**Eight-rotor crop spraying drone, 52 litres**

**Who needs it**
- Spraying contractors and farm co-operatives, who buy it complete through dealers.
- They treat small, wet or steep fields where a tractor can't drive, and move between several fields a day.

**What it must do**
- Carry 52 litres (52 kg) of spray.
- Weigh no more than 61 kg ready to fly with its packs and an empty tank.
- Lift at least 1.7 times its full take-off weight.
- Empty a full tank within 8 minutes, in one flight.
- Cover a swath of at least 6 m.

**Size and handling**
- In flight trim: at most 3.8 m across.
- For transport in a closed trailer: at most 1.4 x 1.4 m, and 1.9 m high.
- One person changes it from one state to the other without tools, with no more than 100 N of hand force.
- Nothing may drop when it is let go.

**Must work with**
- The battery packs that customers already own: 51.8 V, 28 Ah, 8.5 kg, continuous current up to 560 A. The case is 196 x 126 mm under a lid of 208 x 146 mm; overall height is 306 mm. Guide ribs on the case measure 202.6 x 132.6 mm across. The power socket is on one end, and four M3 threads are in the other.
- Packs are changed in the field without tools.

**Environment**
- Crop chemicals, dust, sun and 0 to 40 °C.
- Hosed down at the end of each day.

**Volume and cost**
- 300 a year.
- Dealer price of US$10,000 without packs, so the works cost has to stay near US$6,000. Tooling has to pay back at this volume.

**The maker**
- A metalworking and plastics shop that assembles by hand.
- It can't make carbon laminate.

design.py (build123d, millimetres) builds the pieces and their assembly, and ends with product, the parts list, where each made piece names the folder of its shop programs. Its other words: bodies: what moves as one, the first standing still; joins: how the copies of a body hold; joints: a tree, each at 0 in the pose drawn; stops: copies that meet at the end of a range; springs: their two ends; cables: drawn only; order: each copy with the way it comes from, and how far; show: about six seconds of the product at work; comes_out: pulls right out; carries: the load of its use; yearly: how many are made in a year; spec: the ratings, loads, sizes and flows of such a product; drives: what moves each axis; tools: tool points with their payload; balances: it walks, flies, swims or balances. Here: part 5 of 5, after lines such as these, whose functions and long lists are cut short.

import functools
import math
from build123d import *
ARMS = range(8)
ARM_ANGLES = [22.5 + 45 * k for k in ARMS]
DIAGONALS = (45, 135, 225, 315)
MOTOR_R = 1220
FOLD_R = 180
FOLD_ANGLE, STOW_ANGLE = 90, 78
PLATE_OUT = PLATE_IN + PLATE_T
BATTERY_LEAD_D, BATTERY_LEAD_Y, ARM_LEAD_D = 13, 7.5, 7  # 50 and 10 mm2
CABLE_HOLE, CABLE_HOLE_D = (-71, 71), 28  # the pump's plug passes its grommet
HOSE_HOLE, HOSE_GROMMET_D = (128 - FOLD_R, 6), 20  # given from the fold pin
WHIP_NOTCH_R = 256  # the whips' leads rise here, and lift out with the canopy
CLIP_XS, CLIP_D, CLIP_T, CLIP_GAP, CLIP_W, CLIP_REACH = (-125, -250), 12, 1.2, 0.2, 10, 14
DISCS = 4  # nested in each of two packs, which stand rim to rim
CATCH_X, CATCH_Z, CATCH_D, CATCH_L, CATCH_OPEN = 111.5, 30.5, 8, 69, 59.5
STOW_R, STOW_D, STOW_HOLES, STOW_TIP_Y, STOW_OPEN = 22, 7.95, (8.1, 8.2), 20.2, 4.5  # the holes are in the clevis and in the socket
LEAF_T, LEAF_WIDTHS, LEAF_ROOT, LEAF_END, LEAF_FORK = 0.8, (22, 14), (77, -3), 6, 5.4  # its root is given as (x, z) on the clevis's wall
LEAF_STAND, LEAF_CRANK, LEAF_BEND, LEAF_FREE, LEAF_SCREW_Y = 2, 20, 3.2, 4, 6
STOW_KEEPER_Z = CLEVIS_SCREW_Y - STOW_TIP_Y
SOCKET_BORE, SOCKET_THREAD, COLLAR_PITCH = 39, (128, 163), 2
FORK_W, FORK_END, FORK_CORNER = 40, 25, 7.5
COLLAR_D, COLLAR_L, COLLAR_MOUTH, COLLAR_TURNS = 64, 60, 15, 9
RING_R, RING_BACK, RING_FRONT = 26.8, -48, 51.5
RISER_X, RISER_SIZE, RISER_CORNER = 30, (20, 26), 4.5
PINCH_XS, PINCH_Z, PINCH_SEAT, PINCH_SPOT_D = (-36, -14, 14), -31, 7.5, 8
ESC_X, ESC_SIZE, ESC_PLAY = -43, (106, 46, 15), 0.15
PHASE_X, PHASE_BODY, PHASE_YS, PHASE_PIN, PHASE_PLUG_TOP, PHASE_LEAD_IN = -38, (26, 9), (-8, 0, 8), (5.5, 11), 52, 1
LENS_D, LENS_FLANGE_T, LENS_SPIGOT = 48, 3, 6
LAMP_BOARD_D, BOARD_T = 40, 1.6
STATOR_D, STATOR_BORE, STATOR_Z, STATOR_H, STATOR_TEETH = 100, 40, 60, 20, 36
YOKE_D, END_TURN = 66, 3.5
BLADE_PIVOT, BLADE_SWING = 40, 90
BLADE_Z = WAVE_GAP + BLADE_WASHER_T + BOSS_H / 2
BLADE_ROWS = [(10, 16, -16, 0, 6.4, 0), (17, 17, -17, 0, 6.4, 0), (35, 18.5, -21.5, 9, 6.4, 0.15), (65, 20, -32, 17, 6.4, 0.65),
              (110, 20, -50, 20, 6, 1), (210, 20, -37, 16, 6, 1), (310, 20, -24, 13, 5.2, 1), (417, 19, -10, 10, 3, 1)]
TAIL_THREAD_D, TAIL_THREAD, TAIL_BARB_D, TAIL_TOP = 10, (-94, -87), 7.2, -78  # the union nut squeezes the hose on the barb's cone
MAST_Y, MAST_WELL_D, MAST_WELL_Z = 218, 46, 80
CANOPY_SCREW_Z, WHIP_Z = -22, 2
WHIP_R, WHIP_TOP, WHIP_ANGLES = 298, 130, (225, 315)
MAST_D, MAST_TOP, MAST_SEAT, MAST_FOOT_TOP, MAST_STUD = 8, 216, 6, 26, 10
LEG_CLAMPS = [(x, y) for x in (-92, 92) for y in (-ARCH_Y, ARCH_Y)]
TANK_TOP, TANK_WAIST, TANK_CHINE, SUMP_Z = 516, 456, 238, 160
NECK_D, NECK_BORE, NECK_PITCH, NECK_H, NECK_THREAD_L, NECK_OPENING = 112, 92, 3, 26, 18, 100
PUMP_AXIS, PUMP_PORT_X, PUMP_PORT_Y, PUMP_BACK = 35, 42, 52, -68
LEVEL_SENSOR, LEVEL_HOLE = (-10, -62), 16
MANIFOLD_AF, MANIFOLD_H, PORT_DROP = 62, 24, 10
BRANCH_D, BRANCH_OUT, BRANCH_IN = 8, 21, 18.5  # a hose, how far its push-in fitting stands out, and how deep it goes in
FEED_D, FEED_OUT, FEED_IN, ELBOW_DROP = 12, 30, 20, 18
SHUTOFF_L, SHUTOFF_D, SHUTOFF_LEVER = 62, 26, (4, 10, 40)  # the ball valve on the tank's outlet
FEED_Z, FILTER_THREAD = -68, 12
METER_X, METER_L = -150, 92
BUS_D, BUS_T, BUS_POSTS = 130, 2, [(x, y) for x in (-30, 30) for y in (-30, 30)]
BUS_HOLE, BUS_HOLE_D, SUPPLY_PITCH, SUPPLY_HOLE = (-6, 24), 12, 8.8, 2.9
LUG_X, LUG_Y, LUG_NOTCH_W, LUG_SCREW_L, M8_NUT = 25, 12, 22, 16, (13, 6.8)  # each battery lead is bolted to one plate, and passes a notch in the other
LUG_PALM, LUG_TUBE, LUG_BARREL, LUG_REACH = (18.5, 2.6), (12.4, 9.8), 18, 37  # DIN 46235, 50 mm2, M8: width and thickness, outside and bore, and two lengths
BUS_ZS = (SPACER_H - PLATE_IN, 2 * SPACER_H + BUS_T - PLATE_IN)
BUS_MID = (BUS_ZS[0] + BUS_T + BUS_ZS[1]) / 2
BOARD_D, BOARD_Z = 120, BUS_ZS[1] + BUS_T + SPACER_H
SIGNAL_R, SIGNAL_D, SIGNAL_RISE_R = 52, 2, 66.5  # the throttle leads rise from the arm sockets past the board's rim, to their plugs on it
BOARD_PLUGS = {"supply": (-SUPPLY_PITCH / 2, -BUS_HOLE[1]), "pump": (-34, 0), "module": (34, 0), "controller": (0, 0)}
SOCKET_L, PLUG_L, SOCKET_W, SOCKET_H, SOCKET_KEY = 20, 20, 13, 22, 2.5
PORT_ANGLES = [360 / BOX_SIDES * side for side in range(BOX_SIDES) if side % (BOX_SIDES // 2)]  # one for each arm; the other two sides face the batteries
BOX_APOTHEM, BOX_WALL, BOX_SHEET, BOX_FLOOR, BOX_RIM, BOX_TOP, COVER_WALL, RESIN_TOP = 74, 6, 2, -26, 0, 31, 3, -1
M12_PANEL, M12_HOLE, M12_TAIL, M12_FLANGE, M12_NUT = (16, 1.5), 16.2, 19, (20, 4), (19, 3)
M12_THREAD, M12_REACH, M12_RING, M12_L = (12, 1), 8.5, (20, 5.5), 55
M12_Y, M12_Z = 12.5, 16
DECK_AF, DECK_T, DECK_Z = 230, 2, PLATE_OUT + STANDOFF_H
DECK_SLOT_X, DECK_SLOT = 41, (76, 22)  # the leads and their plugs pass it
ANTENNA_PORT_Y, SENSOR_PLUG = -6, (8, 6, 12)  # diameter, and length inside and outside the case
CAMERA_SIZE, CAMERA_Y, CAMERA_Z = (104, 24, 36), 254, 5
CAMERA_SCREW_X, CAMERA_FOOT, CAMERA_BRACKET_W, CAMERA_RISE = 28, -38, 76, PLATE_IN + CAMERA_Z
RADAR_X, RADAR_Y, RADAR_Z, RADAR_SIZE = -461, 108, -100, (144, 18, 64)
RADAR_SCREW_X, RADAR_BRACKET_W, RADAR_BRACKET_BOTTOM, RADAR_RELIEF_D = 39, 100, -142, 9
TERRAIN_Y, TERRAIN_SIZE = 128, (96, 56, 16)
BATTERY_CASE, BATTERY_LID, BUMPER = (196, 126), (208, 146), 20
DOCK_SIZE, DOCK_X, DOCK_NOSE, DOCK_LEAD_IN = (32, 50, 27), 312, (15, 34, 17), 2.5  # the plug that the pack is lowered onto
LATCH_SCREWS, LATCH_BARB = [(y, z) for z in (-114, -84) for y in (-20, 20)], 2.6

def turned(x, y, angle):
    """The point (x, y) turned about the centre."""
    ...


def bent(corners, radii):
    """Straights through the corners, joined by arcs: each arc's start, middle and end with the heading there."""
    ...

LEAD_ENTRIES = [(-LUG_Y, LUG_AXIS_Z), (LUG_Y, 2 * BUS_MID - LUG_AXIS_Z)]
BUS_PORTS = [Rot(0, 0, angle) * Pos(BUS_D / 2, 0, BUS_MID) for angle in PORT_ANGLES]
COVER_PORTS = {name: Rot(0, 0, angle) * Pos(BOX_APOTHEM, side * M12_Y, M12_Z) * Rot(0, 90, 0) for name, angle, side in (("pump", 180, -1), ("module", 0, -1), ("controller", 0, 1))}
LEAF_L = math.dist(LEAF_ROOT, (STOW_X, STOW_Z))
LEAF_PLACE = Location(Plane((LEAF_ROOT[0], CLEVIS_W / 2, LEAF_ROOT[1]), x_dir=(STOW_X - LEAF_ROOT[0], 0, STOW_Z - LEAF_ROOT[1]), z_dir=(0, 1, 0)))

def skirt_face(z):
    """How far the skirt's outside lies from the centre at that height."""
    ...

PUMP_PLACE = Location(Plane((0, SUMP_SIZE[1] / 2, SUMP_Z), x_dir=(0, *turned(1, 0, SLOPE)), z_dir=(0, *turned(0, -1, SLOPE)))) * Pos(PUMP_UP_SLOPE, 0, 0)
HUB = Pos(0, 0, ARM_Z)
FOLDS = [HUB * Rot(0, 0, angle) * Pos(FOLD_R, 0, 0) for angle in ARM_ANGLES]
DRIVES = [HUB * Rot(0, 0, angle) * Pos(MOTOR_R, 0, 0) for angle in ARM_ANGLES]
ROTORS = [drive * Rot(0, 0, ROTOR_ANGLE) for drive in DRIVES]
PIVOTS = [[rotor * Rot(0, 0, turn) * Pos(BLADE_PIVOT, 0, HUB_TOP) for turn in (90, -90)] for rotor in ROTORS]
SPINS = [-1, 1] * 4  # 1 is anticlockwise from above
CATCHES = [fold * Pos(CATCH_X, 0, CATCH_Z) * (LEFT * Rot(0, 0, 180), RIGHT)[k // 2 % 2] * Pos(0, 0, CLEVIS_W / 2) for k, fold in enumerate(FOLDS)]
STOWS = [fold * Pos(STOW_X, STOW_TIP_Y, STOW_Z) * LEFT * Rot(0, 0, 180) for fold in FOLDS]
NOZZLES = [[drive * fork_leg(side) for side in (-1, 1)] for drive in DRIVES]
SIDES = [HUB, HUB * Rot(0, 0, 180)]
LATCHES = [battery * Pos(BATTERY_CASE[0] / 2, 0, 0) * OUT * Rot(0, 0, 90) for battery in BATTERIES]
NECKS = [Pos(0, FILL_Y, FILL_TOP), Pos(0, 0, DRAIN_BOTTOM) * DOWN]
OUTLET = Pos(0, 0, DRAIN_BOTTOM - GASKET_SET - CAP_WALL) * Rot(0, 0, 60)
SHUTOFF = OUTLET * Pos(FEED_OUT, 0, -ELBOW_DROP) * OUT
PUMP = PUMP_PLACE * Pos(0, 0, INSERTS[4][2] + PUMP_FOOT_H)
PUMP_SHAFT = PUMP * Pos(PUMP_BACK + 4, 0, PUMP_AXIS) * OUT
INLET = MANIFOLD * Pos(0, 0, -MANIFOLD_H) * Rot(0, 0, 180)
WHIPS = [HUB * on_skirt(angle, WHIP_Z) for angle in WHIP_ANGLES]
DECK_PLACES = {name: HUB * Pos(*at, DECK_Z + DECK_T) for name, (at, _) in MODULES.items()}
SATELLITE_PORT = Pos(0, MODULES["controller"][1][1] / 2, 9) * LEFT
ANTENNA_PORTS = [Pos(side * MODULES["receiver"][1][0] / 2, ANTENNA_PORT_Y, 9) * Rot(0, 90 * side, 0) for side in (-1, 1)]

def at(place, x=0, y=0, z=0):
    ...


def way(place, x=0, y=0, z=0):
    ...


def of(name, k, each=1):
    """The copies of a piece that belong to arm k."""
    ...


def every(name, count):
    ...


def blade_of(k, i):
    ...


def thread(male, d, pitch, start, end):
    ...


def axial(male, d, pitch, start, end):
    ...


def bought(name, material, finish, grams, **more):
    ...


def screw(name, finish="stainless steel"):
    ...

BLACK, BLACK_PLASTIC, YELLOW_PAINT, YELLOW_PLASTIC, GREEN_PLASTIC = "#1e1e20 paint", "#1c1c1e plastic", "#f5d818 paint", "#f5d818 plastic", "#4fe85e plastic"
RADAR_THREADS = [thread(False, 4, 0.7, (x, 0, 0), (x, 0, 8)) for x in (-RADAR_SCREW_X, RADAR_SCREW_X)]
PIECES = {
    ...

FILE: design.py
    "Battery": bought("lithium polymer battery pack, 14 cells, 51.8 V, 28 Ah, 20 C, with switch, protection board and thermistor", "pouch cells in a PC-ABS case", "#29292b plastic", 8500,
                      threads=[thread(False, 3, 0.5, (BATTERY_CASE[0] / 2, y, z), (BATTERY_CASE[0] / 2 - 7, y, z)) for y, z in LATCH_SCREWS]),
    "Flight controller": bought("flight controller with inertial sensors and barometer, 5 V 5 W, IP67", "aluminium case", "dark grey paint", 90),
    "Power module": bought("power module, 60 V in, 12 V 5 A and 5 V 3 A out, IP67", "aluminium case", BLACK, 45),
    "Signal hub": bought("sensor hub, CAN, 12 ports, 12 V in, 12 V and 5 V out, IP67", "ABS", BLACK_PLASTIC, 45),
    "Receiver": bought("radio and video link with a powered camera port, 2.4 GHz, 12 V 5 W, IP67", "aluminium case", BLACK, 60),
    "Camera": bought("camera 1920 x 1080 with two lamps, 12 V 8 W", "PC-ABS", "#303032 plastic", 95, threads=[thread(False, 3, 0.5, (x, 0, 0), (x, 0, 8)) for x in (-CAMERA_SCREW_X, CAMERA_SCREW_X)]),
    "Obstacle radar": bought("obstacle radar, 24 GHz, 12 V 3 W", "PC", "white plastic", 170, threads=RADAR_THREADS),
    "Terrain radar": bought("terrain radar, 24 GHz, 12 V 2 W", "PC", BLACK_PLASTIC, 95, threads=RADAR_THREADS),
    "Satellite antenna": bought("satellite receiver with compass, 5 V", "ABS", "#2a2a2c plastic", 45),
    "Whip antenna": bought("whip antenna 2.4 GHz, right angle, bulkhead stud", "TPE", BLACK_PLASTIC, 14, threads=[axial(True, 6, 0.75, 0, -9)]),
    "Whip nut": screw("ISO4035 M6x0.75"),
    "Mast nut": screw("ISO4035 M10x1"),
    "Hinge nut": screw("ISO7040 M10"),
    "Bracket nut": screw("ISO10511 M4"),
    "Clip nut": screw("ISO10511 M4"),
    "Lug nut": screw("ISO4032 M8"),
    "Lug washer": screw("ISO7089 M8"),
    "Spring seat": screw("ISO7089 M12"),
    "Hinge washer": screw("ISO7089 M10"),
    "Arm dowel": screw("ISO2338 5x50"),
    "Locating screw": screw("ISO4026 M4x6"),
    "Catch keeper": screw("ISO4026 M3x4"),
    "Stow keeper": screw("ISO4026 M3x6"),
    "Canopy screw": screw("ISO7380 M3x10", YELLOW_PAINT),
    "Hub screw": screw("ISO4762 M4x12", "blackened steel"),
    "Bleed screw": screw("ISO4762 M3x5", "blackened steel"),
    "Post screw": screw("ISO7380 M4x12", "blackened steel"),
    **{name: screw(f"ISO4762 {size}") for name, size in (("Pinch screw", "M4x16"), ("Motor screw", "M4x30"), ("Foot screw", "M3x16"), ("Mast screw", "M3x6"))},
    **{name: screw(f"ISO7380 {size}") for name, size in (
        ("Block screw", "M3x8"), ("Controller screw", "M3x8"), ("Leg screw", "M4x40"), ("Clamp screw", "M4x12"), ("Lower clevis screw", "M5x12"), ("Upper clevis screw", "M5x12"), ("Clip screw", "M4x12"),
        ("Lens screw", "M3x10"), ("Retainer screw", "M6x12"), ("Tank bolt", "M8x16"), ("Pump screw", "M4x12"), ("Manifold screw", "M4x12"),
        ("Deck screw", "M3x6"), ("Camera screw", "M3x10"), ("Radar screw", "M4x10"), ("Bracket screw", "M4x12"), ("Latch screw", "M3x10"),
        ("Stow screw", "M4x8"), ("Tray screw", "M4x10"), ("Cover screw", "M4x16"), ("Plug screw", "M4x12"), ("Lug screw", f"M8x{LUG_SCREW_L}"))},
}

ON_ARM = {"Arm socket": 1, "Hinge bush": 2, "Hinge spacer": 1, "Arm tube": 1, "Arm dowel": 1, "Motor mount": 1, "Pinch screw": len(PINCH_XS), "Locating screw": 1, "Speed controller": 1, "Controller screw": 2, "Mount lid": 1,
          "Lamp lens": 1, "Lamp board": 1, "Lens seal": 1, "Lens screw": 1, "Motor base": 1, "Motor screw": 4, "Stator": 1, "Winding": 1, "Bearing outer ring": 2,
          "Collar stop": 1, "Phase plug": 1, "Preload spring": 1, "Hose nut": 1, "Sleeve clamp": 2,
          "Nozzle foot": 1, "Foot screw": 2, "Nozzle sleeve": 1, "Nozzle stem": 1, "Bleed screw": 1, "Bleed seal": 1, "Anti-drip valve": 1, "Nozzle fork": 1, "Nozzle cap": 2, "Nozzle tip": 2}
ON_ROTOR = {"Motor bell": 1, "Flux ring": 1, "Magnet ring": 1, "Motor shaft": 1, "Bearing inner ring": 2, "Bearing spacer": 1, "Shaft retainer": 1, "Retainer screw": 1,
            "Propeller hub": 1, "Hub screw": 4, "Propeller bar": 1, "Blade bolt": 2, "Blade washer": 4, "Wave washer": 2}


def arm_bodies(k):
    n = k + 1
    return {f"arm {n}": [copy for name, each in ON_ARM.items() for copy in of(name, k, each)], f"collar {n}": [f"Lock collar-{n}", f"Collar screw-{n}", f"Collar screw tip-{n}"], f"catch {n}": [f"Catch pin-{n}", f"Catch ring-{n}"],
            f"rotor {n}": [copy for name, each in ON_ROTOR.items() for copy in of(name, k, each)], f"stow {n}": [f"Stow pin-{n}"],
            **{f"blade {n}{side}": [blade_of(k, i), of("Blade bush", k, 2)[i]] for i, side in enumerate("ab")}}


def arm_joins(k):
    pairs = [("Arm tube", "Arm socket", "glue"), ("Arm dowel", "Arm socket", "glue"), ("Motor mount", "Arm tube", "clamp"),
             ("Lamp board", "Lamp lens", "glue"), ("Stator", "Motor base", "glue"), ("Flux ring", "Motor bell", "glue"), ("Magnet ring", "Flux ring", "glue"),
             ("Motor shaft", "Motor bell", "press"), ("Nozzle sleeve", "Nozzle foot", "press"), ("Nozzle stem", "Nozzle sleeve", "press"),
             ("Mount lid", "Motor mount", "glue"),  # a bead of sealant that peels off; the motor's screws hold the lid
             ("Phase plug", "Motor base", "glue"), ("Collar stop", "Arm socket", "snap"), ("Arm power plug", "Arm power socket", "snap"), ("Socket seal", "Arm power socket", "press")]
    seats = [("Hinge bush", "Arm socket", "press"), ("Sleeve clamp", "Nozzle sleeve", "clamp")]
    return ([[f"{a}-{k + 1}", f"{b}-{k + 1}", how] for a, b, how in pairs] + [[copy, f"{seat}-{k + 1}", how] for name, seat, how in seats for copy in of(name, k, 2)]
            + [[of("Bearing outer ring", k, 2)[0], f"Motor base-{k + 1}", "press"]] + [[bush, blade_of(k, i), "press"] for i, bush in enumerate(of("Blade bush", k, 2))]
            + [[of("Friction pad", k, 2)[0], f"Hinge clevis-{k + 1}", "glue"]] + [[f"Arm power socket-{k + 1}", plate, "solder"] for plate in every("Bus plate", 2)])


def arm_joints(k):
    """The disc springs press the pads on the socket with 11.7 kN. That brakes the arm with 63 N m (49 when wet), against 32 N m of its weight when level: it stays wherever it is let go.

    The stow pin stops a rising arm at 78 degrees, before the motors can meet. The arm is lowered by a pull at its motor, and the socket's ramp pushes the pin back: no hand comes near the hinge.
    With the canopy off, a hook on the stow spring holds the pin out, and one arm at a time stands upright for service.
    A wave washer gives each blade about 0.3 N m of friction, which its pull overcomes from 450 rpm."""
    n, fold, unlocked = k + 1, FOLDS[k], 360 * COLLAR_TURNS
    return [{"name": f"fold {n}", "type": "hinge", "on": "frame", "moves": f"arm {n}", "at": at(fold), "axis": way(fold, y=-1), "range": [0, FOLD_ANGLE],
             "after": {f"lock {n}": unlocked, f"catch {n}": CATCH_OPEN, f"stow {n}": STOW_OPEN}, "holds_by": [of("Friction pad", k, 2)[1], f"Arm socket-{n}"]},
            {"name": f"lock {n}", "type": "screw", "on": f"arm {n}", "moves": f"collar {n}", "at": at(fold), "axis": way(fold, x=1), "pitch": COLLAR_PITCH, "range": [0, unlocked],
             "holds_by": [f"Collar screw tip-{n}", f"Arm socket-{n}"]},
            {"name": f"catch {n}", "type": "slide", "on": "frame", "moves": f"catch {n}", "at": at(CATCHES[k]), "axis": way(CATCHES[k], z=1), "range": [0, CATCH_OPEN],
             "holds_by": [f"Catch ring-{n}", f"Hinge clevis-{n}"]},
            {"name": f"stow {n}", "type": "slide", "on": "frame", "moves": f"stow {n}", "at": at(STOWS[k], z=STOW_KEEPER_Z), "axis": way(STOWS[k], z=1), "range": [0, STOW_OPEN],
             "holds_by": [f"Stow spring-{n}", f"Stow pin-{n}"]},
            {"name": f"spin {n}", "type": "hinge", "on": f"arm {n}", "moves": f"rotor {n}", "at": at(ROTORS[k], z=STATOR_Z + STATOR_H / 2), "axis": [0, 0, SPINS[k]]},
            *[{"name": f"swing {n}{side}", "type": "hinge", "on": f"rotor {n}", "moves": f"blade {n}{side}", "at": at(pivot, z=BLADE_Z), "axis": [0, 0, 1], "range": [-BLADE_SWING, BLADE_SWING],
               "holds_by": [of("Blade washer", k, 4)[2 * i], blade_of(k, i)]} for i, (side, pivot) in enumerate(zip("ab", PIVOTS[k]))]]


def arm_stops(k):
    n = k + 1
    return [{"joint": f"fold {n}", "at": 0, "between": [f"Arm socket-{n}", f"Hinge clevis-{n}"]}, {"joint": f"fold {n}", "at": FOLD_ANGLE, "between": [f"Arm socket-{n}", "Upper plate-1"]},
            {"joint": f"lock {n}", "at": 0, "between": [f"Lock collar-{n}", f"Hinge clevis-{n}"]}, {"joint": f"catch {n}", "at": 0, "between": [f"Catch pin-{n}", f"Hinge clevis-{n}"]},
            {"joint": f"lock {n}", "at": 360 * COLLAR_TURNS, "between": [f"Lock collar-{n}", f"Collar stop-{n}"]}, {"joint": f"catch {n}", "at": CATCH_OPEN, "between": [f"Catch pin-{n}", f"Catch keeper-{n}"]},
            *[{"joint": f"stow {n}", "at": end, "between": [f"Stow pin-{n}", f"Stow keeper-{n}"]} for end in (0, STOW_OPEN)],
            *[{"joint": f"swing {n}{side}", "at": end, "between": [blade_of(k, i), f"Propeller bar-{n}"]} for i, side in enumerate("ab") for end in (-BLADE_SWING, BLADE_SWING)]]


# ---- Order of assembly

UP, UNDER = [0, 0, 1], [0, 0, -1]


def put(copies, side=None, travel=40):
    copies = [copies] if isinstance(copies, str) else copies
    return {"put": copies, "from": side, "travel": travel} if side else {"put": copies}


def group(name, *steps):
    return {"group": name, "steps": list(steps)}


def arm_groups(k):
    n, fold = k + 1, FOLDS[k]
    out, left, right = way(fold, x=1), way(fold, y=1), way(fold, y=-1)
    bearings, sides = list(zip(of("Bearing outer ring", k, 2), of("Bearing inner ring", k, 2))), (left, right)
    nozzles = [put(copy, way(place, z=1)) for name in ("Nozzle tip", "Nozzle cap") for copy, place in zip(of(name, k, 2), NOZZLES[k])]
    return [
        group(f"bell {n}", put(f"Motor bell-{n}"), put(f"Motor shaft-{n}", UP, 50), put(f"Flux ring-{n}", UNDER), put(f"Magnet ring-{n}", UNDER)),
        group(f"motor {n}", put(f"Motor base-{n}"), put(list(bearings[0]), UNDER), put(f"Bearing spacer-{n}", UP), put(f"Preload spring-{n}", UP), put(list(bearings[1]), UP),
              put([f"Stator-{n}", f"Winding-{n}"], UP), put(f"Phase plug-{n}", UNDER), put(f"@bell {n}", UP), put(f"Shaft retainer-{n}", UNDER), put(f"Retainer screw-{n}", UNDER)),
        *[group(f"blade {n}{side}", put(blade_of(k, i)), put(of("Blade bush", k, 2)[i], UP)) for i, side in enumerate("ab")],
        group(f"lamp {n}", put(f"Lamp lens-{n}"), put(f"Lens seal-{n}", way(fold, x=-1)), put(f"Lamp board-{n}", way(fold, x=-1))),
        group(f"drive {n}", put(f"Motor mount-{n}"), put(f"Speed controller-{n}", UP), put(of("Controller screw", k, 2), UNDER),
              put(f"Mount lid-{n}", UP), put(f"@motor {n}", UP), put(of("Motor screw", k, 4), UNDER, 80)),
        group(f"foot {n}", put(f"Nozzle foot-{n}"), put(f"Nozzle sleeve-{n}", UNDER), *[put(copy, UNDER, 60) for copy in of("Sleeve clamp", k, 2)]),
        # The hose hangs 100 mm out of the sleeve while its nut is tightened on the stem; it is drawn back as the stem goes in, and the lower clamp is crimped last.
        group(f"nozzle {n}", put(f"Nozzle stem-{n}"), put(f"Hose nut-{n}", UP), put(f"Bleed seal-{n}", out), put(f"Bleed screw-{n}", out),
              put(f"Anti-drip valve-{n}", UNDER), put(f"Nozzle fork-{n}", UNDER), *nozzles),
        group(f"pin {n}", put(f"Catch pin-{n}"), put(f"Catch ring-{n}", way(CATCHES[k], z=-1), 10)),
        group(f"sprung pin {n}", put(f"Hinge pin-{n}"), *[put(copy, right, 115) for copy in (*of("Friction spring", k, 2 * DISCS)[::-1], f"Spring seat-{n}")]),
        # The drive's leads are drawn through the tube first, and enter its notch as the drive slides on.
        group(f"whole arm {n}", put(f"Arm socket-{n}"), *map(put, of("Hinge bush", k, 2), sides), put(f"Arm tube-{n}", out, 110), put(f"Arm dowel-{n}", UP, 60), put(f"Hinge spacer-{n}", UP),
              put(f"Hinge clevis-{n}", UNDER, 80), *map(put, of("Friction pad", k, 2), sides), put(f"@sprung pin {n}", left, 110), put(f"Nut spacer-{n}", right), put(f"Hinge washer-{n}", right), put(f"Hinge nut-{n}", right),
              put(f"Stow pin-{n}", left), put(f"Stow keeper-{n}", UP), put(f"Stow spring-{n}", way(fold * LEAF_PLACE, x=-1), 15), put(of("Stow screw", k, 2), left),
              put(f"Lock collar-{n}", out, 1000), put(f"Collar stop-{n}", out, 1000), put([f"Collar screw-{n}", f"Collar screw tip-{n}"], UNDER),
              put(f"@pin {n}", way(CATCHES[k], z=1), CATCH_L + 5), put(f"Catch keeper-{n}", UP), put(f"@drive {n}", out, 160), put([*of("Pinch screw", k, len(PINCH_XS)), f"Locating screw-{n}"], right, 50),
              put(f"@lamp {n}", out), put(f"Lens screw-{n}", out), put(f"@foot {n}", UNDER), put(of("Foot screw", k, 2), UNDER, 20), put(f"@nozzle {n}", UNDER))]


def for_all(name, each=1):
    return every(name, 8 * each)


GROMMETS = [*for_all("Plate grommet"), "Loom grommet-1"]
# Screws in metal threads are fitted with threadlocker
ORDER = [
    *[step for k in ARMS for step in arm_groups(k)],

    group("left skid", put("Skid loop-2"), put(of("Leg clamp", 0, 2), [1, 0, 0], 110)),
    group("skids", put("Skid loop-1"), put(of("Leg clamp", 1, 2), [-1, 0, 0], 110), put(every("Skid splice", 2), [-1, 0, 0], 70), put("@left skid", [-1, 0, 0], 70)),
    group("manifold", put("Manifold-1"), *[put(f"Hose fitting-{k + 1}", way(FOLDS[k], x=1)) for k in ARMS], put("Inlet elbow-1", UNDER)),
    # The battery leads come crimped in their lugs, with the lead seals pushed over them.
    *[group(f"bus plate {i + 1}", put(f"Bus plate-{i + 1}"), put(of("Cable lug", i, 2), inner), put(of("Lug screw", i, 2), outer), put(of("Lug washer", i, 2), inner), put(of("Lug nut", i, 2), inner))
      for i, (inner, outer) in enumerate(((UP, UNDER), (UNDER, UP)))],
    group("bus", put("@bus plate 1"), put(for_all("Arm power socket"), UP), put("@bus plate 2", UP),
          *[put(spacer, way(Rot(0, 0, angle), x=1), 60) for spacer, angle in zip(of("Bus spacer", 0, 4), (234, 126, 306, 54))],
          *[put(f"Socket seal-{k + 1}", way(BUS_PORTS[k], x=1), 20) for k in ARMS]),
    group("potted bus", put("Bus tray-1"), put(of("Tray insert", 0, 4), UNDER), put(of("Tray insert", 1, 4), UP), put("@bus", UP), put(every("Lead seal", 2), UP),
          put(of("Bus spacer", 1, 4), UP), {"put": ["Bus potting-1"], "in_place": "poured"}),
    group("bus cover", put("Bus cover-1"), *[step for i, (socket, port) in enumerate(zip(("Supply socket-1", "Supply socket-2", "Signal socket-1"), COVER_PORTS.values()))
                                             for step in (put(socket, way(port, z=1)), put(f"Socket nut-{i + 1}", way(port, z=-1), 20))]),
    group("camera", put("Camera bracket-1"), put("Camera-1", [0, 1, 0]), put(every("Camera screw", 2), [0, -1, 0], 60)),
    group("radars", put("Radar bracket-1"), put("Terrain radar-1", UNDER), put(of("Radar screw", 0, 2), UP, 120), put("Obstacle radar-1", [0, 1, 0], 60), put(of("Radar screw", 1, 2), [0, -1, 0])),
    group("drain", put("Tank cap-2"), put("Drain elbow-1", UNDER), put("Outlet filter-1", UP), put("Outlet valve-1", way(SHUTOFF, z=1)), put("Cap gasket-2", UP, 60)),
    group("filler", put("Tank cap-1"), put("Vent-1", UP), put("Cap gasket-1", UNDER)),
    group("pump", put(["Pump-1", "Pump shaft-1"]), put(every("Pump foot", 4), way(PUMP, z=-1), 10)),
    group("tank", put("Tank-1"), put("Tank neck-1", UP), put("Tank neck-2", UNDER), put(every("Tank insert", 4), UP), put(every("Pump insert", 4), way(PUMP, z=1)), put("@pump", way(PUMP, z=1), 80),
          put(every("Pump screw", 4), way(PUMP, z=1), 80), put("Level sensor-1", way(PUMP, z=1), 80), put("@drain", UNDER, 70), put("Fill screen-1", UP, 60), put("@filler", UP)),
    group("canopy", put("Canopy-1"), put("Mast foot-1", UP, 70), put("Mast washer-1", UNDER, 130), put("Mast nut-1", UNDER, 130), put("Mast-1", UP, 60), put("Mast screw-1", [1, 0, 0], 20), put("Satellite antenna-1", UP),
          *[step for i, place in enumerate(WHIPS) for step in (put(f"Whip antenna-{i + 1}", way(place, z=1)), put(f"Whip nut-{i + 1}", way(place, z=-1), 20))]),
    *[group(f"battery {i + 1}", put(f"Battery-{i + 1}"), put(f"Battery latch-{i + 1}", way(place, z=1)), put(of("Latch screw", i, 4), way(place, z=1))) for i, place in enumerate(LATCHES)],
    put("Lower plate-1"),
    put(GROMMETS, UP, 10), put(every("Cable clip", 2), UNDER), put(every("Clip screw", 2), UNDER), put(every("Clip nut", 2), UP),
    put(every("Canopy block", 4), UP), put(every("Block screw", 8), UNDER),
    put("@manifold", UNDER), put("Flow meter-1", UNDER), put(every("Manifold screw", 4), UP),
    put(every("Cradle post", 12), UP), put(of("Post screw", 0, 12), UNDER),
    put("@skids", UNDER, 80), put([*every("Clamp screw", 4), *every("Leg screw", 4)], UP, 50),
    put("@potted bus", UP), put(every("Tray screw", 4), UNDER), put("Distribution board-1", UP), put(every("Bus screw", 4), UP, 50),
    put("Bus gasket-1", UP), put("@bus cover", UP), put(every("Cover screw", 4), UP),
    put(every("Battery plug", 2), UP), put(every("Plug screw", 4), UNDER),
    put("@camera", UP, 70), put(of("Bracket screw", 0, 2), UP, 70), put(of("Bracket nut", 0, 2), UNDER), put(every("Side panel", 2), UP, 70),
    *[step for k in ARMS for step in (put(f"@whole arm {k + 1}", UP, 90), put(of("Lower clevis screw", k, 4), UNDER), put(f"Arm power plug-{k + 1}", way(BUS_PORTS[k], x=1), 15))],
    put("@tank", UNDER, 620), put(every("Tank bolt", 4), UP, 90),
    # The pump's plug comes up through the loom grommet; the leads of the other two wait in the upper plate's opening for their modules.
    *[put(plug, way(port, z=1), 15) for plug, port in zip(("Supply plug-1", "Supply plug-2", "Signal plug-1"), COVER_PORTS.values())],
    put("Upper plate-1", UP, 100), put([*for_all("Upper clevis screw", 6), *of("Post screw", 1, 12)], UP),
    put("@radars", UNDER), put(of("Bracket screw", 1, 2), UNDER, 120), {"put": of("Bracket nut", 1, 2), "path": [[0, 0, 12], [0, 60, 0]]},
    put(every("Deck standoff", 4), UP), put("Deck-1", UP), put(every("Deck screw", 4), UP), put(["Flight controller-1", "Power module-1", "Signal hub-1", "Receiver-1"], UP),
    put("Satellite plug-1", way(SATELLITE_PORT, z=1), 15), *[put(f"Antenna plug-{i + 1}", way(port, z=1), 15) for i, port in enumerate(ANTENNA_PORTS)],
    put("@canopy", UP, 120), *[put(f"Canopy screw-{i + 1}", way(Rot(0, 0, angle), x=1)) for i, angle in enumerate(DIAGONALS)],
    put(for_all("Propeller hub"), UP), put(for_all("Hub screw", 4), UP), put(for_all("Wave washer", 2), UP), put(for_all("Blade washer", 4)[0::2], UP),
    *[put(f"@blade {k + 1}{side}", UP) for k in ARMS for side in "ab"],
    put(for_all("Blade washer", 4)[1::2], UP), put(for_all("Propeller bar"), UP), put(for_all("Blade bolt", 2), UP),
    put("@battery 1", UP, 270), put("@battery 2", UP, 270),
]

# ---- Cables and hoses


def run(body, place, corners, d):
    """Points with headings along straight runs and bends of a little over three diameters."""
    corners = [Vector(c) for c in corners]
    marks = [(corners[0], corners[1] - corners[0]), *[mark for arc in bent(corners, [3.2 * d] * len(corners)) for mark in arc], (corners[-1], corners[-1] - corners[-2])]
    kept = [mark for mark, after in zip(marks, marks[1:]) if (after[0] - mark[0]).length > 0.5] + marks[-1:]
    return [[body, at(place, *point), way(place, *heading.normalized())] for point, heading in kept]


def cable(d, finish, *legs):
    """Each leg is (body, place, corners); between two legs the cable hangs free."""
    return {"d": d, "finish": finish, "through": [point for leg in legs for point in run(*leg, d)]}


def arm_cables(k):
    arm, spoke, socket, drive = f"arm {k + 1}", HUB * Rot(0, 0, ARM_ANGLES[k]), HUB * BUS_PORTS[k], DRIVES[k]
    root, plug, esc_end = FOLD_R - MOTOR_R, SOCKET_L + PLUG_L, ESC_X + ESC_SIZE[0] / 2

    def from_plug(z):
        return "frame", socket, [(plug, 0, z), (plug + 2, 0, z)]

    def over_pin(over, lane):
        """Over the hinge's spacer, and into its lane in the socket; both are given as (y, z)."""
        return [(root - 2, *over), (root + FORK_END - 5, *lane), (root + 120, *lane)]

    power = [cable(ARM_LEAD_D, colour, from_plug(pole), (arm, drive, [*over_pin(over, lane), (-200, end, -11), (RISER_X + 6, end, -11), (RISER_X + 6, end, 34), (esc_end, end, 34)]))
             for colour, pole, over, lane, end in (("red rubber", 6, (-4, 20), (-6.2, 14.4), 7.7), ("black rubber", -6, (-13, 17), (-12, 10.2), -7.7))]
    signal = cable(3, "white rubber", from_plug(0), (arm, drive, [*over_pin((16, 18), (13.3, 10)), (-200, 13, 2), (2, 13, 2), (17, -1, 2), (RISER_X + 5, -1, 2), (RISER_X + 5, -1, 39), (esc_end, -1, 39)]))
    pigtail = cable(SIGNAL_D, "white rubber", ("frame", HUB * Rot(0, 0, PORT_ANGLES[k]), [(SIGNAL_RISE_R, 0, BUS_MID + SOCKET_H / 2), (SIGNAL_RISE_R, 0, 22), (SIGNAL_R, 0, 22), (SIGNAL_R, 0, BOARD_Z + BOARD_T)]))
    port, (hole_x, hole_y) = -PLATE_OUT - PORT_DROP, (FOLD_R + HOSE_HOLE[0], HOSE_HOLE[1])
    hose = cable(BRANCH_D, "clear", ("frame", spoke, [(MANIFOLD_AF / 2 + BRANCH_OUT - BRANCH_IN, 0, port), (66, 0, port), (hole_x - 12, hole_y, port - 12), (hole_x + 6, hole_y, -21)]),
                 (arm, drive, [*over_pin((11, 13), (7, 12.2)), (-200, 0, 13), (0, 0, 13), (0, 0, TAIL_TOP)]))
    phases = [cable(5.5, "black rubber", (arm, drive, [(PHASE_X, y, PHASE_PLUG_TOP), (PHASE_X, y, STATOR_Z - END_TURN)])) for y in PHASE_YS]
    lamp = cable(2, "black rubber", (arm, drive, [(esc_end, 2, 33), (RISER_X - 5, 2, 33), (RISER_X - 5, 2, 7), (RING_FRONT - LENS_SPIGOT - BOARD_T, 2, 7)]))
    return [*power, signal, pigtail, hose, *phases, lamp]


def hub_cables():
    board, deck, loom = BOARD_Z + BOARD_T, DECK_Z + DECK_T + 9, -PLATE_OUT - CLIP_T - CLIP_D / 2
    (hole_x, hole_y), slot, hub_face, power_face, rise = CABLE_HOLE, DECK_SLOT_X, -58, 60, 57
    plug, radar_end, whip_end = BOX_APOTHEM + M12_FLANGE[1] + M12_L - M12_REACH, RADAR_X + RADAR_SIZE[0] / 2, skirt_face(WHIP_Z) - 9

    def lead(d, corners, finish="black rubber", place=HUB):
        return cable(d, finish, ("frame", place, corners))

    def in_loom(start, dy=0, dz=0):
        """Through the clips and up through the grommet, beside the pump's cable."""
        return [(start, hole_y + dy, loom + dz), (CLIP_XS[0] + 12, hole_y + dy, loom + dz), (hole_x - 22, hole_y + dy, loom + dz - 12), (hole_x - dz, hole_y + dy, loom + dz - 12)]

    def to_hub(start, dy, dz, y):
        return [*in_loom(start, dy, dz), (hole_x - dz, hole_y + dy, 8), (-rise - dz, rise + dy, 24), (-rise - dz, rise + dy, 43), (-slot, y, 43), (-slot, y, deck), (hub_face, y, deck)]

    def to_whip(side, angle):
        """From its plug, in a slack loop on the upper plate that lets the canopy be lifted, and down the plate's notch."""
        loop = [(135, 14, deck), (160, 14, 44), (212, 40, 44), (212, -40, 44), (236, -40, 44), (236, 0, 44), (WHIP_NOTCH_R, 0, 44), (WHIP_NOTCH_R, 0, WHIP_Z), (whip_end, 0, WHIP_Z)]
        port = DECK_PLACES["receiver"] * ANTENNA_PORTS[side > 0]
        return [on(port, 0, 0, SENSOR_PLUG[2]), on(port, 0, 0, 40), *[(*turned(along, side * across, angle), z) for along, across, z in loop]]

    def on(place, x, y, z):
        return Vector(at(place, x, y, z)) - HUB.position

    def to_deck(side, x, face):
        """From a plug on the box, round the box, and up through the upper plate's opening and the deck's slot to a module's face."""
        return [(plug, side * M12_Y, M12_Z), (plug + 18, side * M12_Y, M12_Z), (plug + 18, side * 42, M12_Z), (64, side * 76, M12_Z), (14, side * 82, 41), (x, side * 20, 36), (x, side * 20, deck + 1), (face, side * 20, deck + 1)]

    batteries = [lead(BATTERY_LEAD_D, [(DOCK_X - DOCK_SIZE[0] / 2, math.copysign(BATTERY_LEAD_Y, y), BUS_MID), (140, math.copysign(BATTERY_LEAD_Y, y), BUS_MID), (100, y, z), (LUG_X + LUG_REACH, y, z)], colour, side)
                 for side in SIDES for colour, (y, z) in zip(("black rubber", "red rubber"), LEAD_ENTRIES)]
    tail, ceiling = BOX_APOTHEM - M12_TAIL, BOX_TOP - BOX_SHEET - 2.5  # the pigtails' loops let the cover be lifted
    pigtails = [lead(3, [(*BOARD_PLUGS["module"], board), (*BOARD_PLUGS["module"], ceiling), (34, 34, ceiling), (14, 34, ceiling), (14, -M12_Y, M12_Z + 1), (tail - 8, -M12_Y, M12_Z), (tail, -M12_Y, M12_Z)], "red rubber", side) for side in SIDES]
    (supply_x, supply_y), behind, mouth, meter = BOARD_PLUGS["supply"], CLIP_XS[1] - 35, FEED_OUT - FEED_IN, METER_L / 2 - FEED_IN
    suction, delivery = (on(PUMP, PUMP_PORT_X, side * (PUMP_PORT_Y - FEED_IN), PUMP_AXIS) for side in (1, -1))
    return [
        *batteries,
        lead(3, [(supply_x + SUPPLY_PITCH, supply_y, BUS_ZS[1] + BUS_T), (supply_x + SUPPLY_PITCH, supply_y, BOARD_Z)], "red rubber"),
        lead(3, [(supply_x, supply_y, BUS_ZS[0] + BUS_T), (supply_x, supply_y, BOARD_Z)]),
        *pigtails,
        lead(3, [(*BOARD_PLUGS["controller"], board), (*BOARD_PLUGS["controller"], ceiling), (0, 42, ceiling), (24, 42, M12_Z), (24, M12_Y, M12_Z), (tail, M12_Y, M12_Z)], "white rubber"),
        lead(4, to_deck(-1, slot + 5, power_face), "red rubber"),
        lead(4.5, to_deck(1, slot, 24), "white rubber"),
        lead(3, [(power_face, 2, deck), (24, 2, deck)]),
        lead(3, [(-24, -26, deck), (hub_face, -26, deck)]),
        lead(3, [(0, -36, deck), (0, -58, deck)]),
        lead(3.5, [on(DECK_PLACES["controller"] * SATELLITE_PORT, 0, 0, SENSOR_PLUG[2]), (0, 64, deck), (-50, 64, deck), (-50, 88, deck), (45, 88, deck), (45, 114, deck), (0, 145, 52), (0, MAST_Y, 52), (0, MAST_Y, MAST_TOP)]),
        *[lead(2.5, to_whip(side, angle)) for side, angle in zip((-1, 1), WHIP_ANGLES)],
        lead(3, [(0, CAMERA_Y, CAMERA_Z), (0, 80, CAMERA_Z), (0, 80, 45.5), (slot, -26, 45.5), (slot, -26, deck), (slot, -66, deck), (28, -66, deck)]),
        lead(3, [(radar_end, RADAR_Y + 9, RADAR_Z), (-360, RADAR_Y + 9, RADAR_Z), *to_hub(behind, 4.1, 0.8, 20)]),
        lead(3, [(RADAR_X + TERRAIN_SIZE[0] / 2, TERRAIN_Y, RADAR_BRACKET_BOTTOM - 8), (-360, TERRAIN_Y, RADAR_BRACKET_BOTTOM - 8), *to_hub(behind, 2, -3.7, 12)]),
        lead(3, [(METER_X, 19, loom - 8), (METER_X, 32, loom - 8), *to_hub(METER_X - 10, -4.1, 0.8, 4)]),
        lead(3, [on(PUMP_PLACE, LEVEL_SENSOR[0], LEVEL_SENSOR[1] - 12, 4), on(PUMP_PLACE, LEVEL_SENSOR[0], -150, 4), (-232, 130, -378), (behind, 92, -150), *to_hub(behind, -2, -3.7, -4)]),
        lead(5, [on(PUMP, -55, -27, PUMP_AXIS), on(PUMP, -55, -80, PUMP_AXIS), (-236, 110, -385), (behind - 8, 84, -150), *in_loom(behind - 8),
                 (hole_x, hole_y, M12_Z), (-plug - 18, 42, M12_Z), (-plug - 18, M12_Y, M12_Z), (-plug, M12_Y, M12_Z)]),
        lead(FEED_D, [on(SHUTOFF, 0, 0, SHUTOFF_L - FEED_IN), on(OUTLET, 180, 0, -ELBOW_DROP), suction + Vector(75, 0, 0), suction], "clear"),
        lead(FEED_D, [delivery, (-245, delivery.Y, delivery.Z), (-262, 170, -150), (-262, 0, FEED_Z), (METER_X - meter, 0, FEED_Z)], "clear"),
        lead(FEED_D, [(METER_X + meter, 0, FEED_Z), (-92, 0, FEED_Z), on(INLET, 45, 0, -ELBOW_DROP), on(INLET, mouth, 0, -ELBOW_DROP)], "clear"),
    ]


def all_arms(**values):
    """A move of the same joints on all eight arms."""
    return {f"{joint.split('_')[0]} {k + 1}{joint.partition('_')[2]}": value for joint, value in values.items() for k in ARMS}


product = {
    "name": "Eight-rotor crop sprayer, 52 L",
    "yearly": 300,
    "balances": True,
    "pieces": PIECES,
    "bodies": {"frame": ["Lower plate-1"], **{name: copies for k in ARMS for name, copies in arm_bodies(k).items()}, "pump shaft": ["Pump shaft-1"], "filler": ["Tank cap-1", "Vent-1", "Cap gasket-1"]},
    "joins": [
        *[join for k in ARMS for join in arm_joins(k)],
        *[[splice, loop, "glue"] for splice in every("Skid splice", 2) for loop in every("Skid loop", 2)],
        *[[f"Leg clamp-{i + 1}", f"Skid loop-{1 + (x < 0)}", "clamp"] for i, (x, _) in enumerate(LEG_CLAMPS)],
        *[[insert, "Tank-1", "weld"] for insert in (*every("Tank insert", 4), *every("Pump insert", 4))], *[[foot, "Pump-1", "snap"] for foot in every("Pump foot", 4)],
        *[[grommet, "Lower plate-1", "snap"] for grommet in GROMMETS], *[[seal, "Bus tray-1", "press"] for seal in every("Lead seal", 2)],
        *[["Bus potting-1", copy, "glue"] for copy in ("Bus tray-1", *every("Bus plate", 2))], *[[insert, "Bus tray-1", "press"] for insert in every("Tray insert", 8)],
        ["Outlet valve-1", "Drain elbow-1", "press"],  # the elbow's push-in collet grips the stub
        ["Vent-1", "Tank cap-1", "snap"], ["Fill screen-1", "Tank neck-1", "rests"], *[[neck, "Tank-1", "weld"] for neck in every("Tank neck", 2)],
        *[[f"Cap gasket-{n}", f"Tank cap-{n}", "press"] for n in (1, 2)], ["Level sensor-1", "Tank-1", "press"], ["Satellite antenna-1", "Mast-1", "glue"],
        *[[f"{module}-1", "Deck-1", "glue"] for module in ("Flight controller", "Power module", "Signal hub", "Receiver")],  # on damping foam tape
        *[[f"{plug}-{n}", seat, "press"] for n in (1, 2) for plug, seat in (("Antenna plug", "Receiver-1"), ("Battery plug", f"Battery-{n}"))], ["Satellite plug-1", "Flight controller-1", "press"],  # held by sprung contacts
        *[[latch, "Lower plate-1", "snap"] for latch in every("Battery latch", 2)],
    ],
    "joints": [
        *[joint for k in ARMS for joint in arm_joints(k)],
        {"name": "pump", "type": "hinge", "on": "frame", "moves": "pump shaft", "at": at(PUMP_SHAFT, z=35), "axis": way(PUMP_SHAFT, z=1)},
        {"name": "filler", "type": "screw", "on": "frame", "moves": "filler", "at": at(NECKS[0]), "axis": UP, "pitch": NECK_PITCH, "range": [0, 2160], "comes_out": True},
    ],
    "stops": [stop for k in ARMS for stop in arm_stops(k)],
    "springs": [{"copy": f"Stow spring-{k + 1}", "from": ["frame", at(FOLDS[k] * LEAF_PLACE, x=-LEAF_END, z=LEAF_T / 2)], "to": [f"stow {k + 1}", at(FOLDS[k] * LEAF_PLACE, x=LEAF_L, z=LEAF_STAND + LEAF_T / 2)]} for k in ARMS],
    # 95 KV gives 0.1 N m an ampere: 60 A in hover, 125 A at 29 kgf and 4,000 rpm
    "drives": [*[{"joint": f"spin {k + 1}", "by": [f"Stator-{k + 1}", f"Magnet ring-{k + 1}"], "rated": 6, "peak": 12.5, "speed": 24000, "brake": False} for k in ARMS],
               {"joint": "pump", "by": ["Pump-1", "Pump shaft-1"], "rated": 0.4, "peak": 0.8, "speed": 21000, "brake": False}],
    "tools": [{"on": "Tank-1", "at": [0, 0, 340], "payload_kg": 52}],
    "carries": [{"on": ["Tank-1"], "newtons": 1275}],
    # 51.8 V bus: two 14-cell 28 Ah packs in parallel, 310 A in hover and 920 A with all motors at their peak. Each pack (560 A, cut off on a short by its own board)
    #   feeds the two potted copper bus plates through its 500 A plug, 50 mm2 leads and bolted lugs; one pack alone carries the hover.
    #   Each motor, 115 A from the bus at its peak: latched 150 A plug, two 10 mm2 leads through the arm, 110 A controller (150 A peak) in the mount, 150 A phase plug. Sensorless, no brake.
    #   Each controller's throttle: flight controller, 12-pin plug on the bus box, distribution board, signal pins of the arm's plug, lead through the arm. Each lamp: 12 V, 40 mA from its controller.
    # 51.8 V auxiliaries, from the bus through the boxed distribution board: pump (4 A fuse; supply and speed signal in one cable) and power module (3.15 A fuse), each by a 4 A plug; both fuses break 1,500 A.
    # 12 V 5 A and 5 V 3 A, from the power module by way of the flight controller: receiver with two whips; satellite antenna;
    #   and the signal hub, which feeds and reads obstacle radar and terrain radar (12 V), flow meter and level sensor (5 V).
    # There is no stop button on board: the handset disarms, each controller stops when its signal is lost, and lifting the two packs out isolates the craft.
    # Liquid: outlet filter, ball valve, 12 mm hose, pump, flow meter, manifold, eight 8 mm hoses, anti-drip valves, sixteen tips of 0.5 L/min.
    # Each branch hose is pushed 9 mm over the barb of its stem and held by the union nut; it is drawn to the barb's tip
    "cables": [*[lead for k in ARMS for lead in arm_cables(k)], *hub_cables()],
    "order": ORDER,
    "show": [
        {"move": {**all_arms(spin=1440), "pump": 1440}, "seconds": 2.5, "steady": True},
        {"move": all_arms(lock=360 * COLLAR_TURNS, catch=CATCH_OPEN, stow=STOW_OPEN, swing_a=BLADE_SWING, swing_b=-BLADE_SWING), "seconds": 1},
        {"move": all_arms(fold=STOW_ANGLE), "seconds": 1.5},
        {"move": all_arms(stow=0), "seconds": 0.3},
        {"move": all_arms(stow=STOW_OPEN), "seconds": 0.3},
        {"move": all_arms(fold=0), "seconds": 1.5},
        {"move": all_arms(lock=0, catch=0, stow=0, swing_a=0, swing_b=0), "seconds": 1},
    ],
    "spec": {
        "grams": 61000, "volts": 51.8, "watts": 16000,
        # A rotor lifts 29 kgf at most, and each blade then pulls 4.6 kN. The tank is vented: it bears only the liquid's head, at 2.5 g.
        "loads": [{"on": "Propeller hub-1", "newtons": 285, "way": UP}, {"on": blade_of(0, 0), "newtons": 4600, "way": way(PIVOTS[0][0], x=1), "at": at(PIVOTS[0][0], x=BLADE_ROWS[2][0], z=BLADE_Z)},
                  *[{"in": copy, "bar": 0.1} for copy in ("Tank-1", "Tank cap-1", "Tank cap-2")], {"in": "Manifold-1", "bar": 6}],
        "flows": [{"of": "water", "bar": 0.1, "in": [0, 0, TANK_CHINE], "out": at(OUTLET, FEED_OUT - FEED_IN - 1, 0, -ELBOW_DROP), "bore": 7},
                  {"of": "water", "bar": 6, "in": at(DRIVES[0], z=TAIL_TOP - 2), "out": at(NOZZLES[0][0], z=5), "bore": 3}],
    },
}
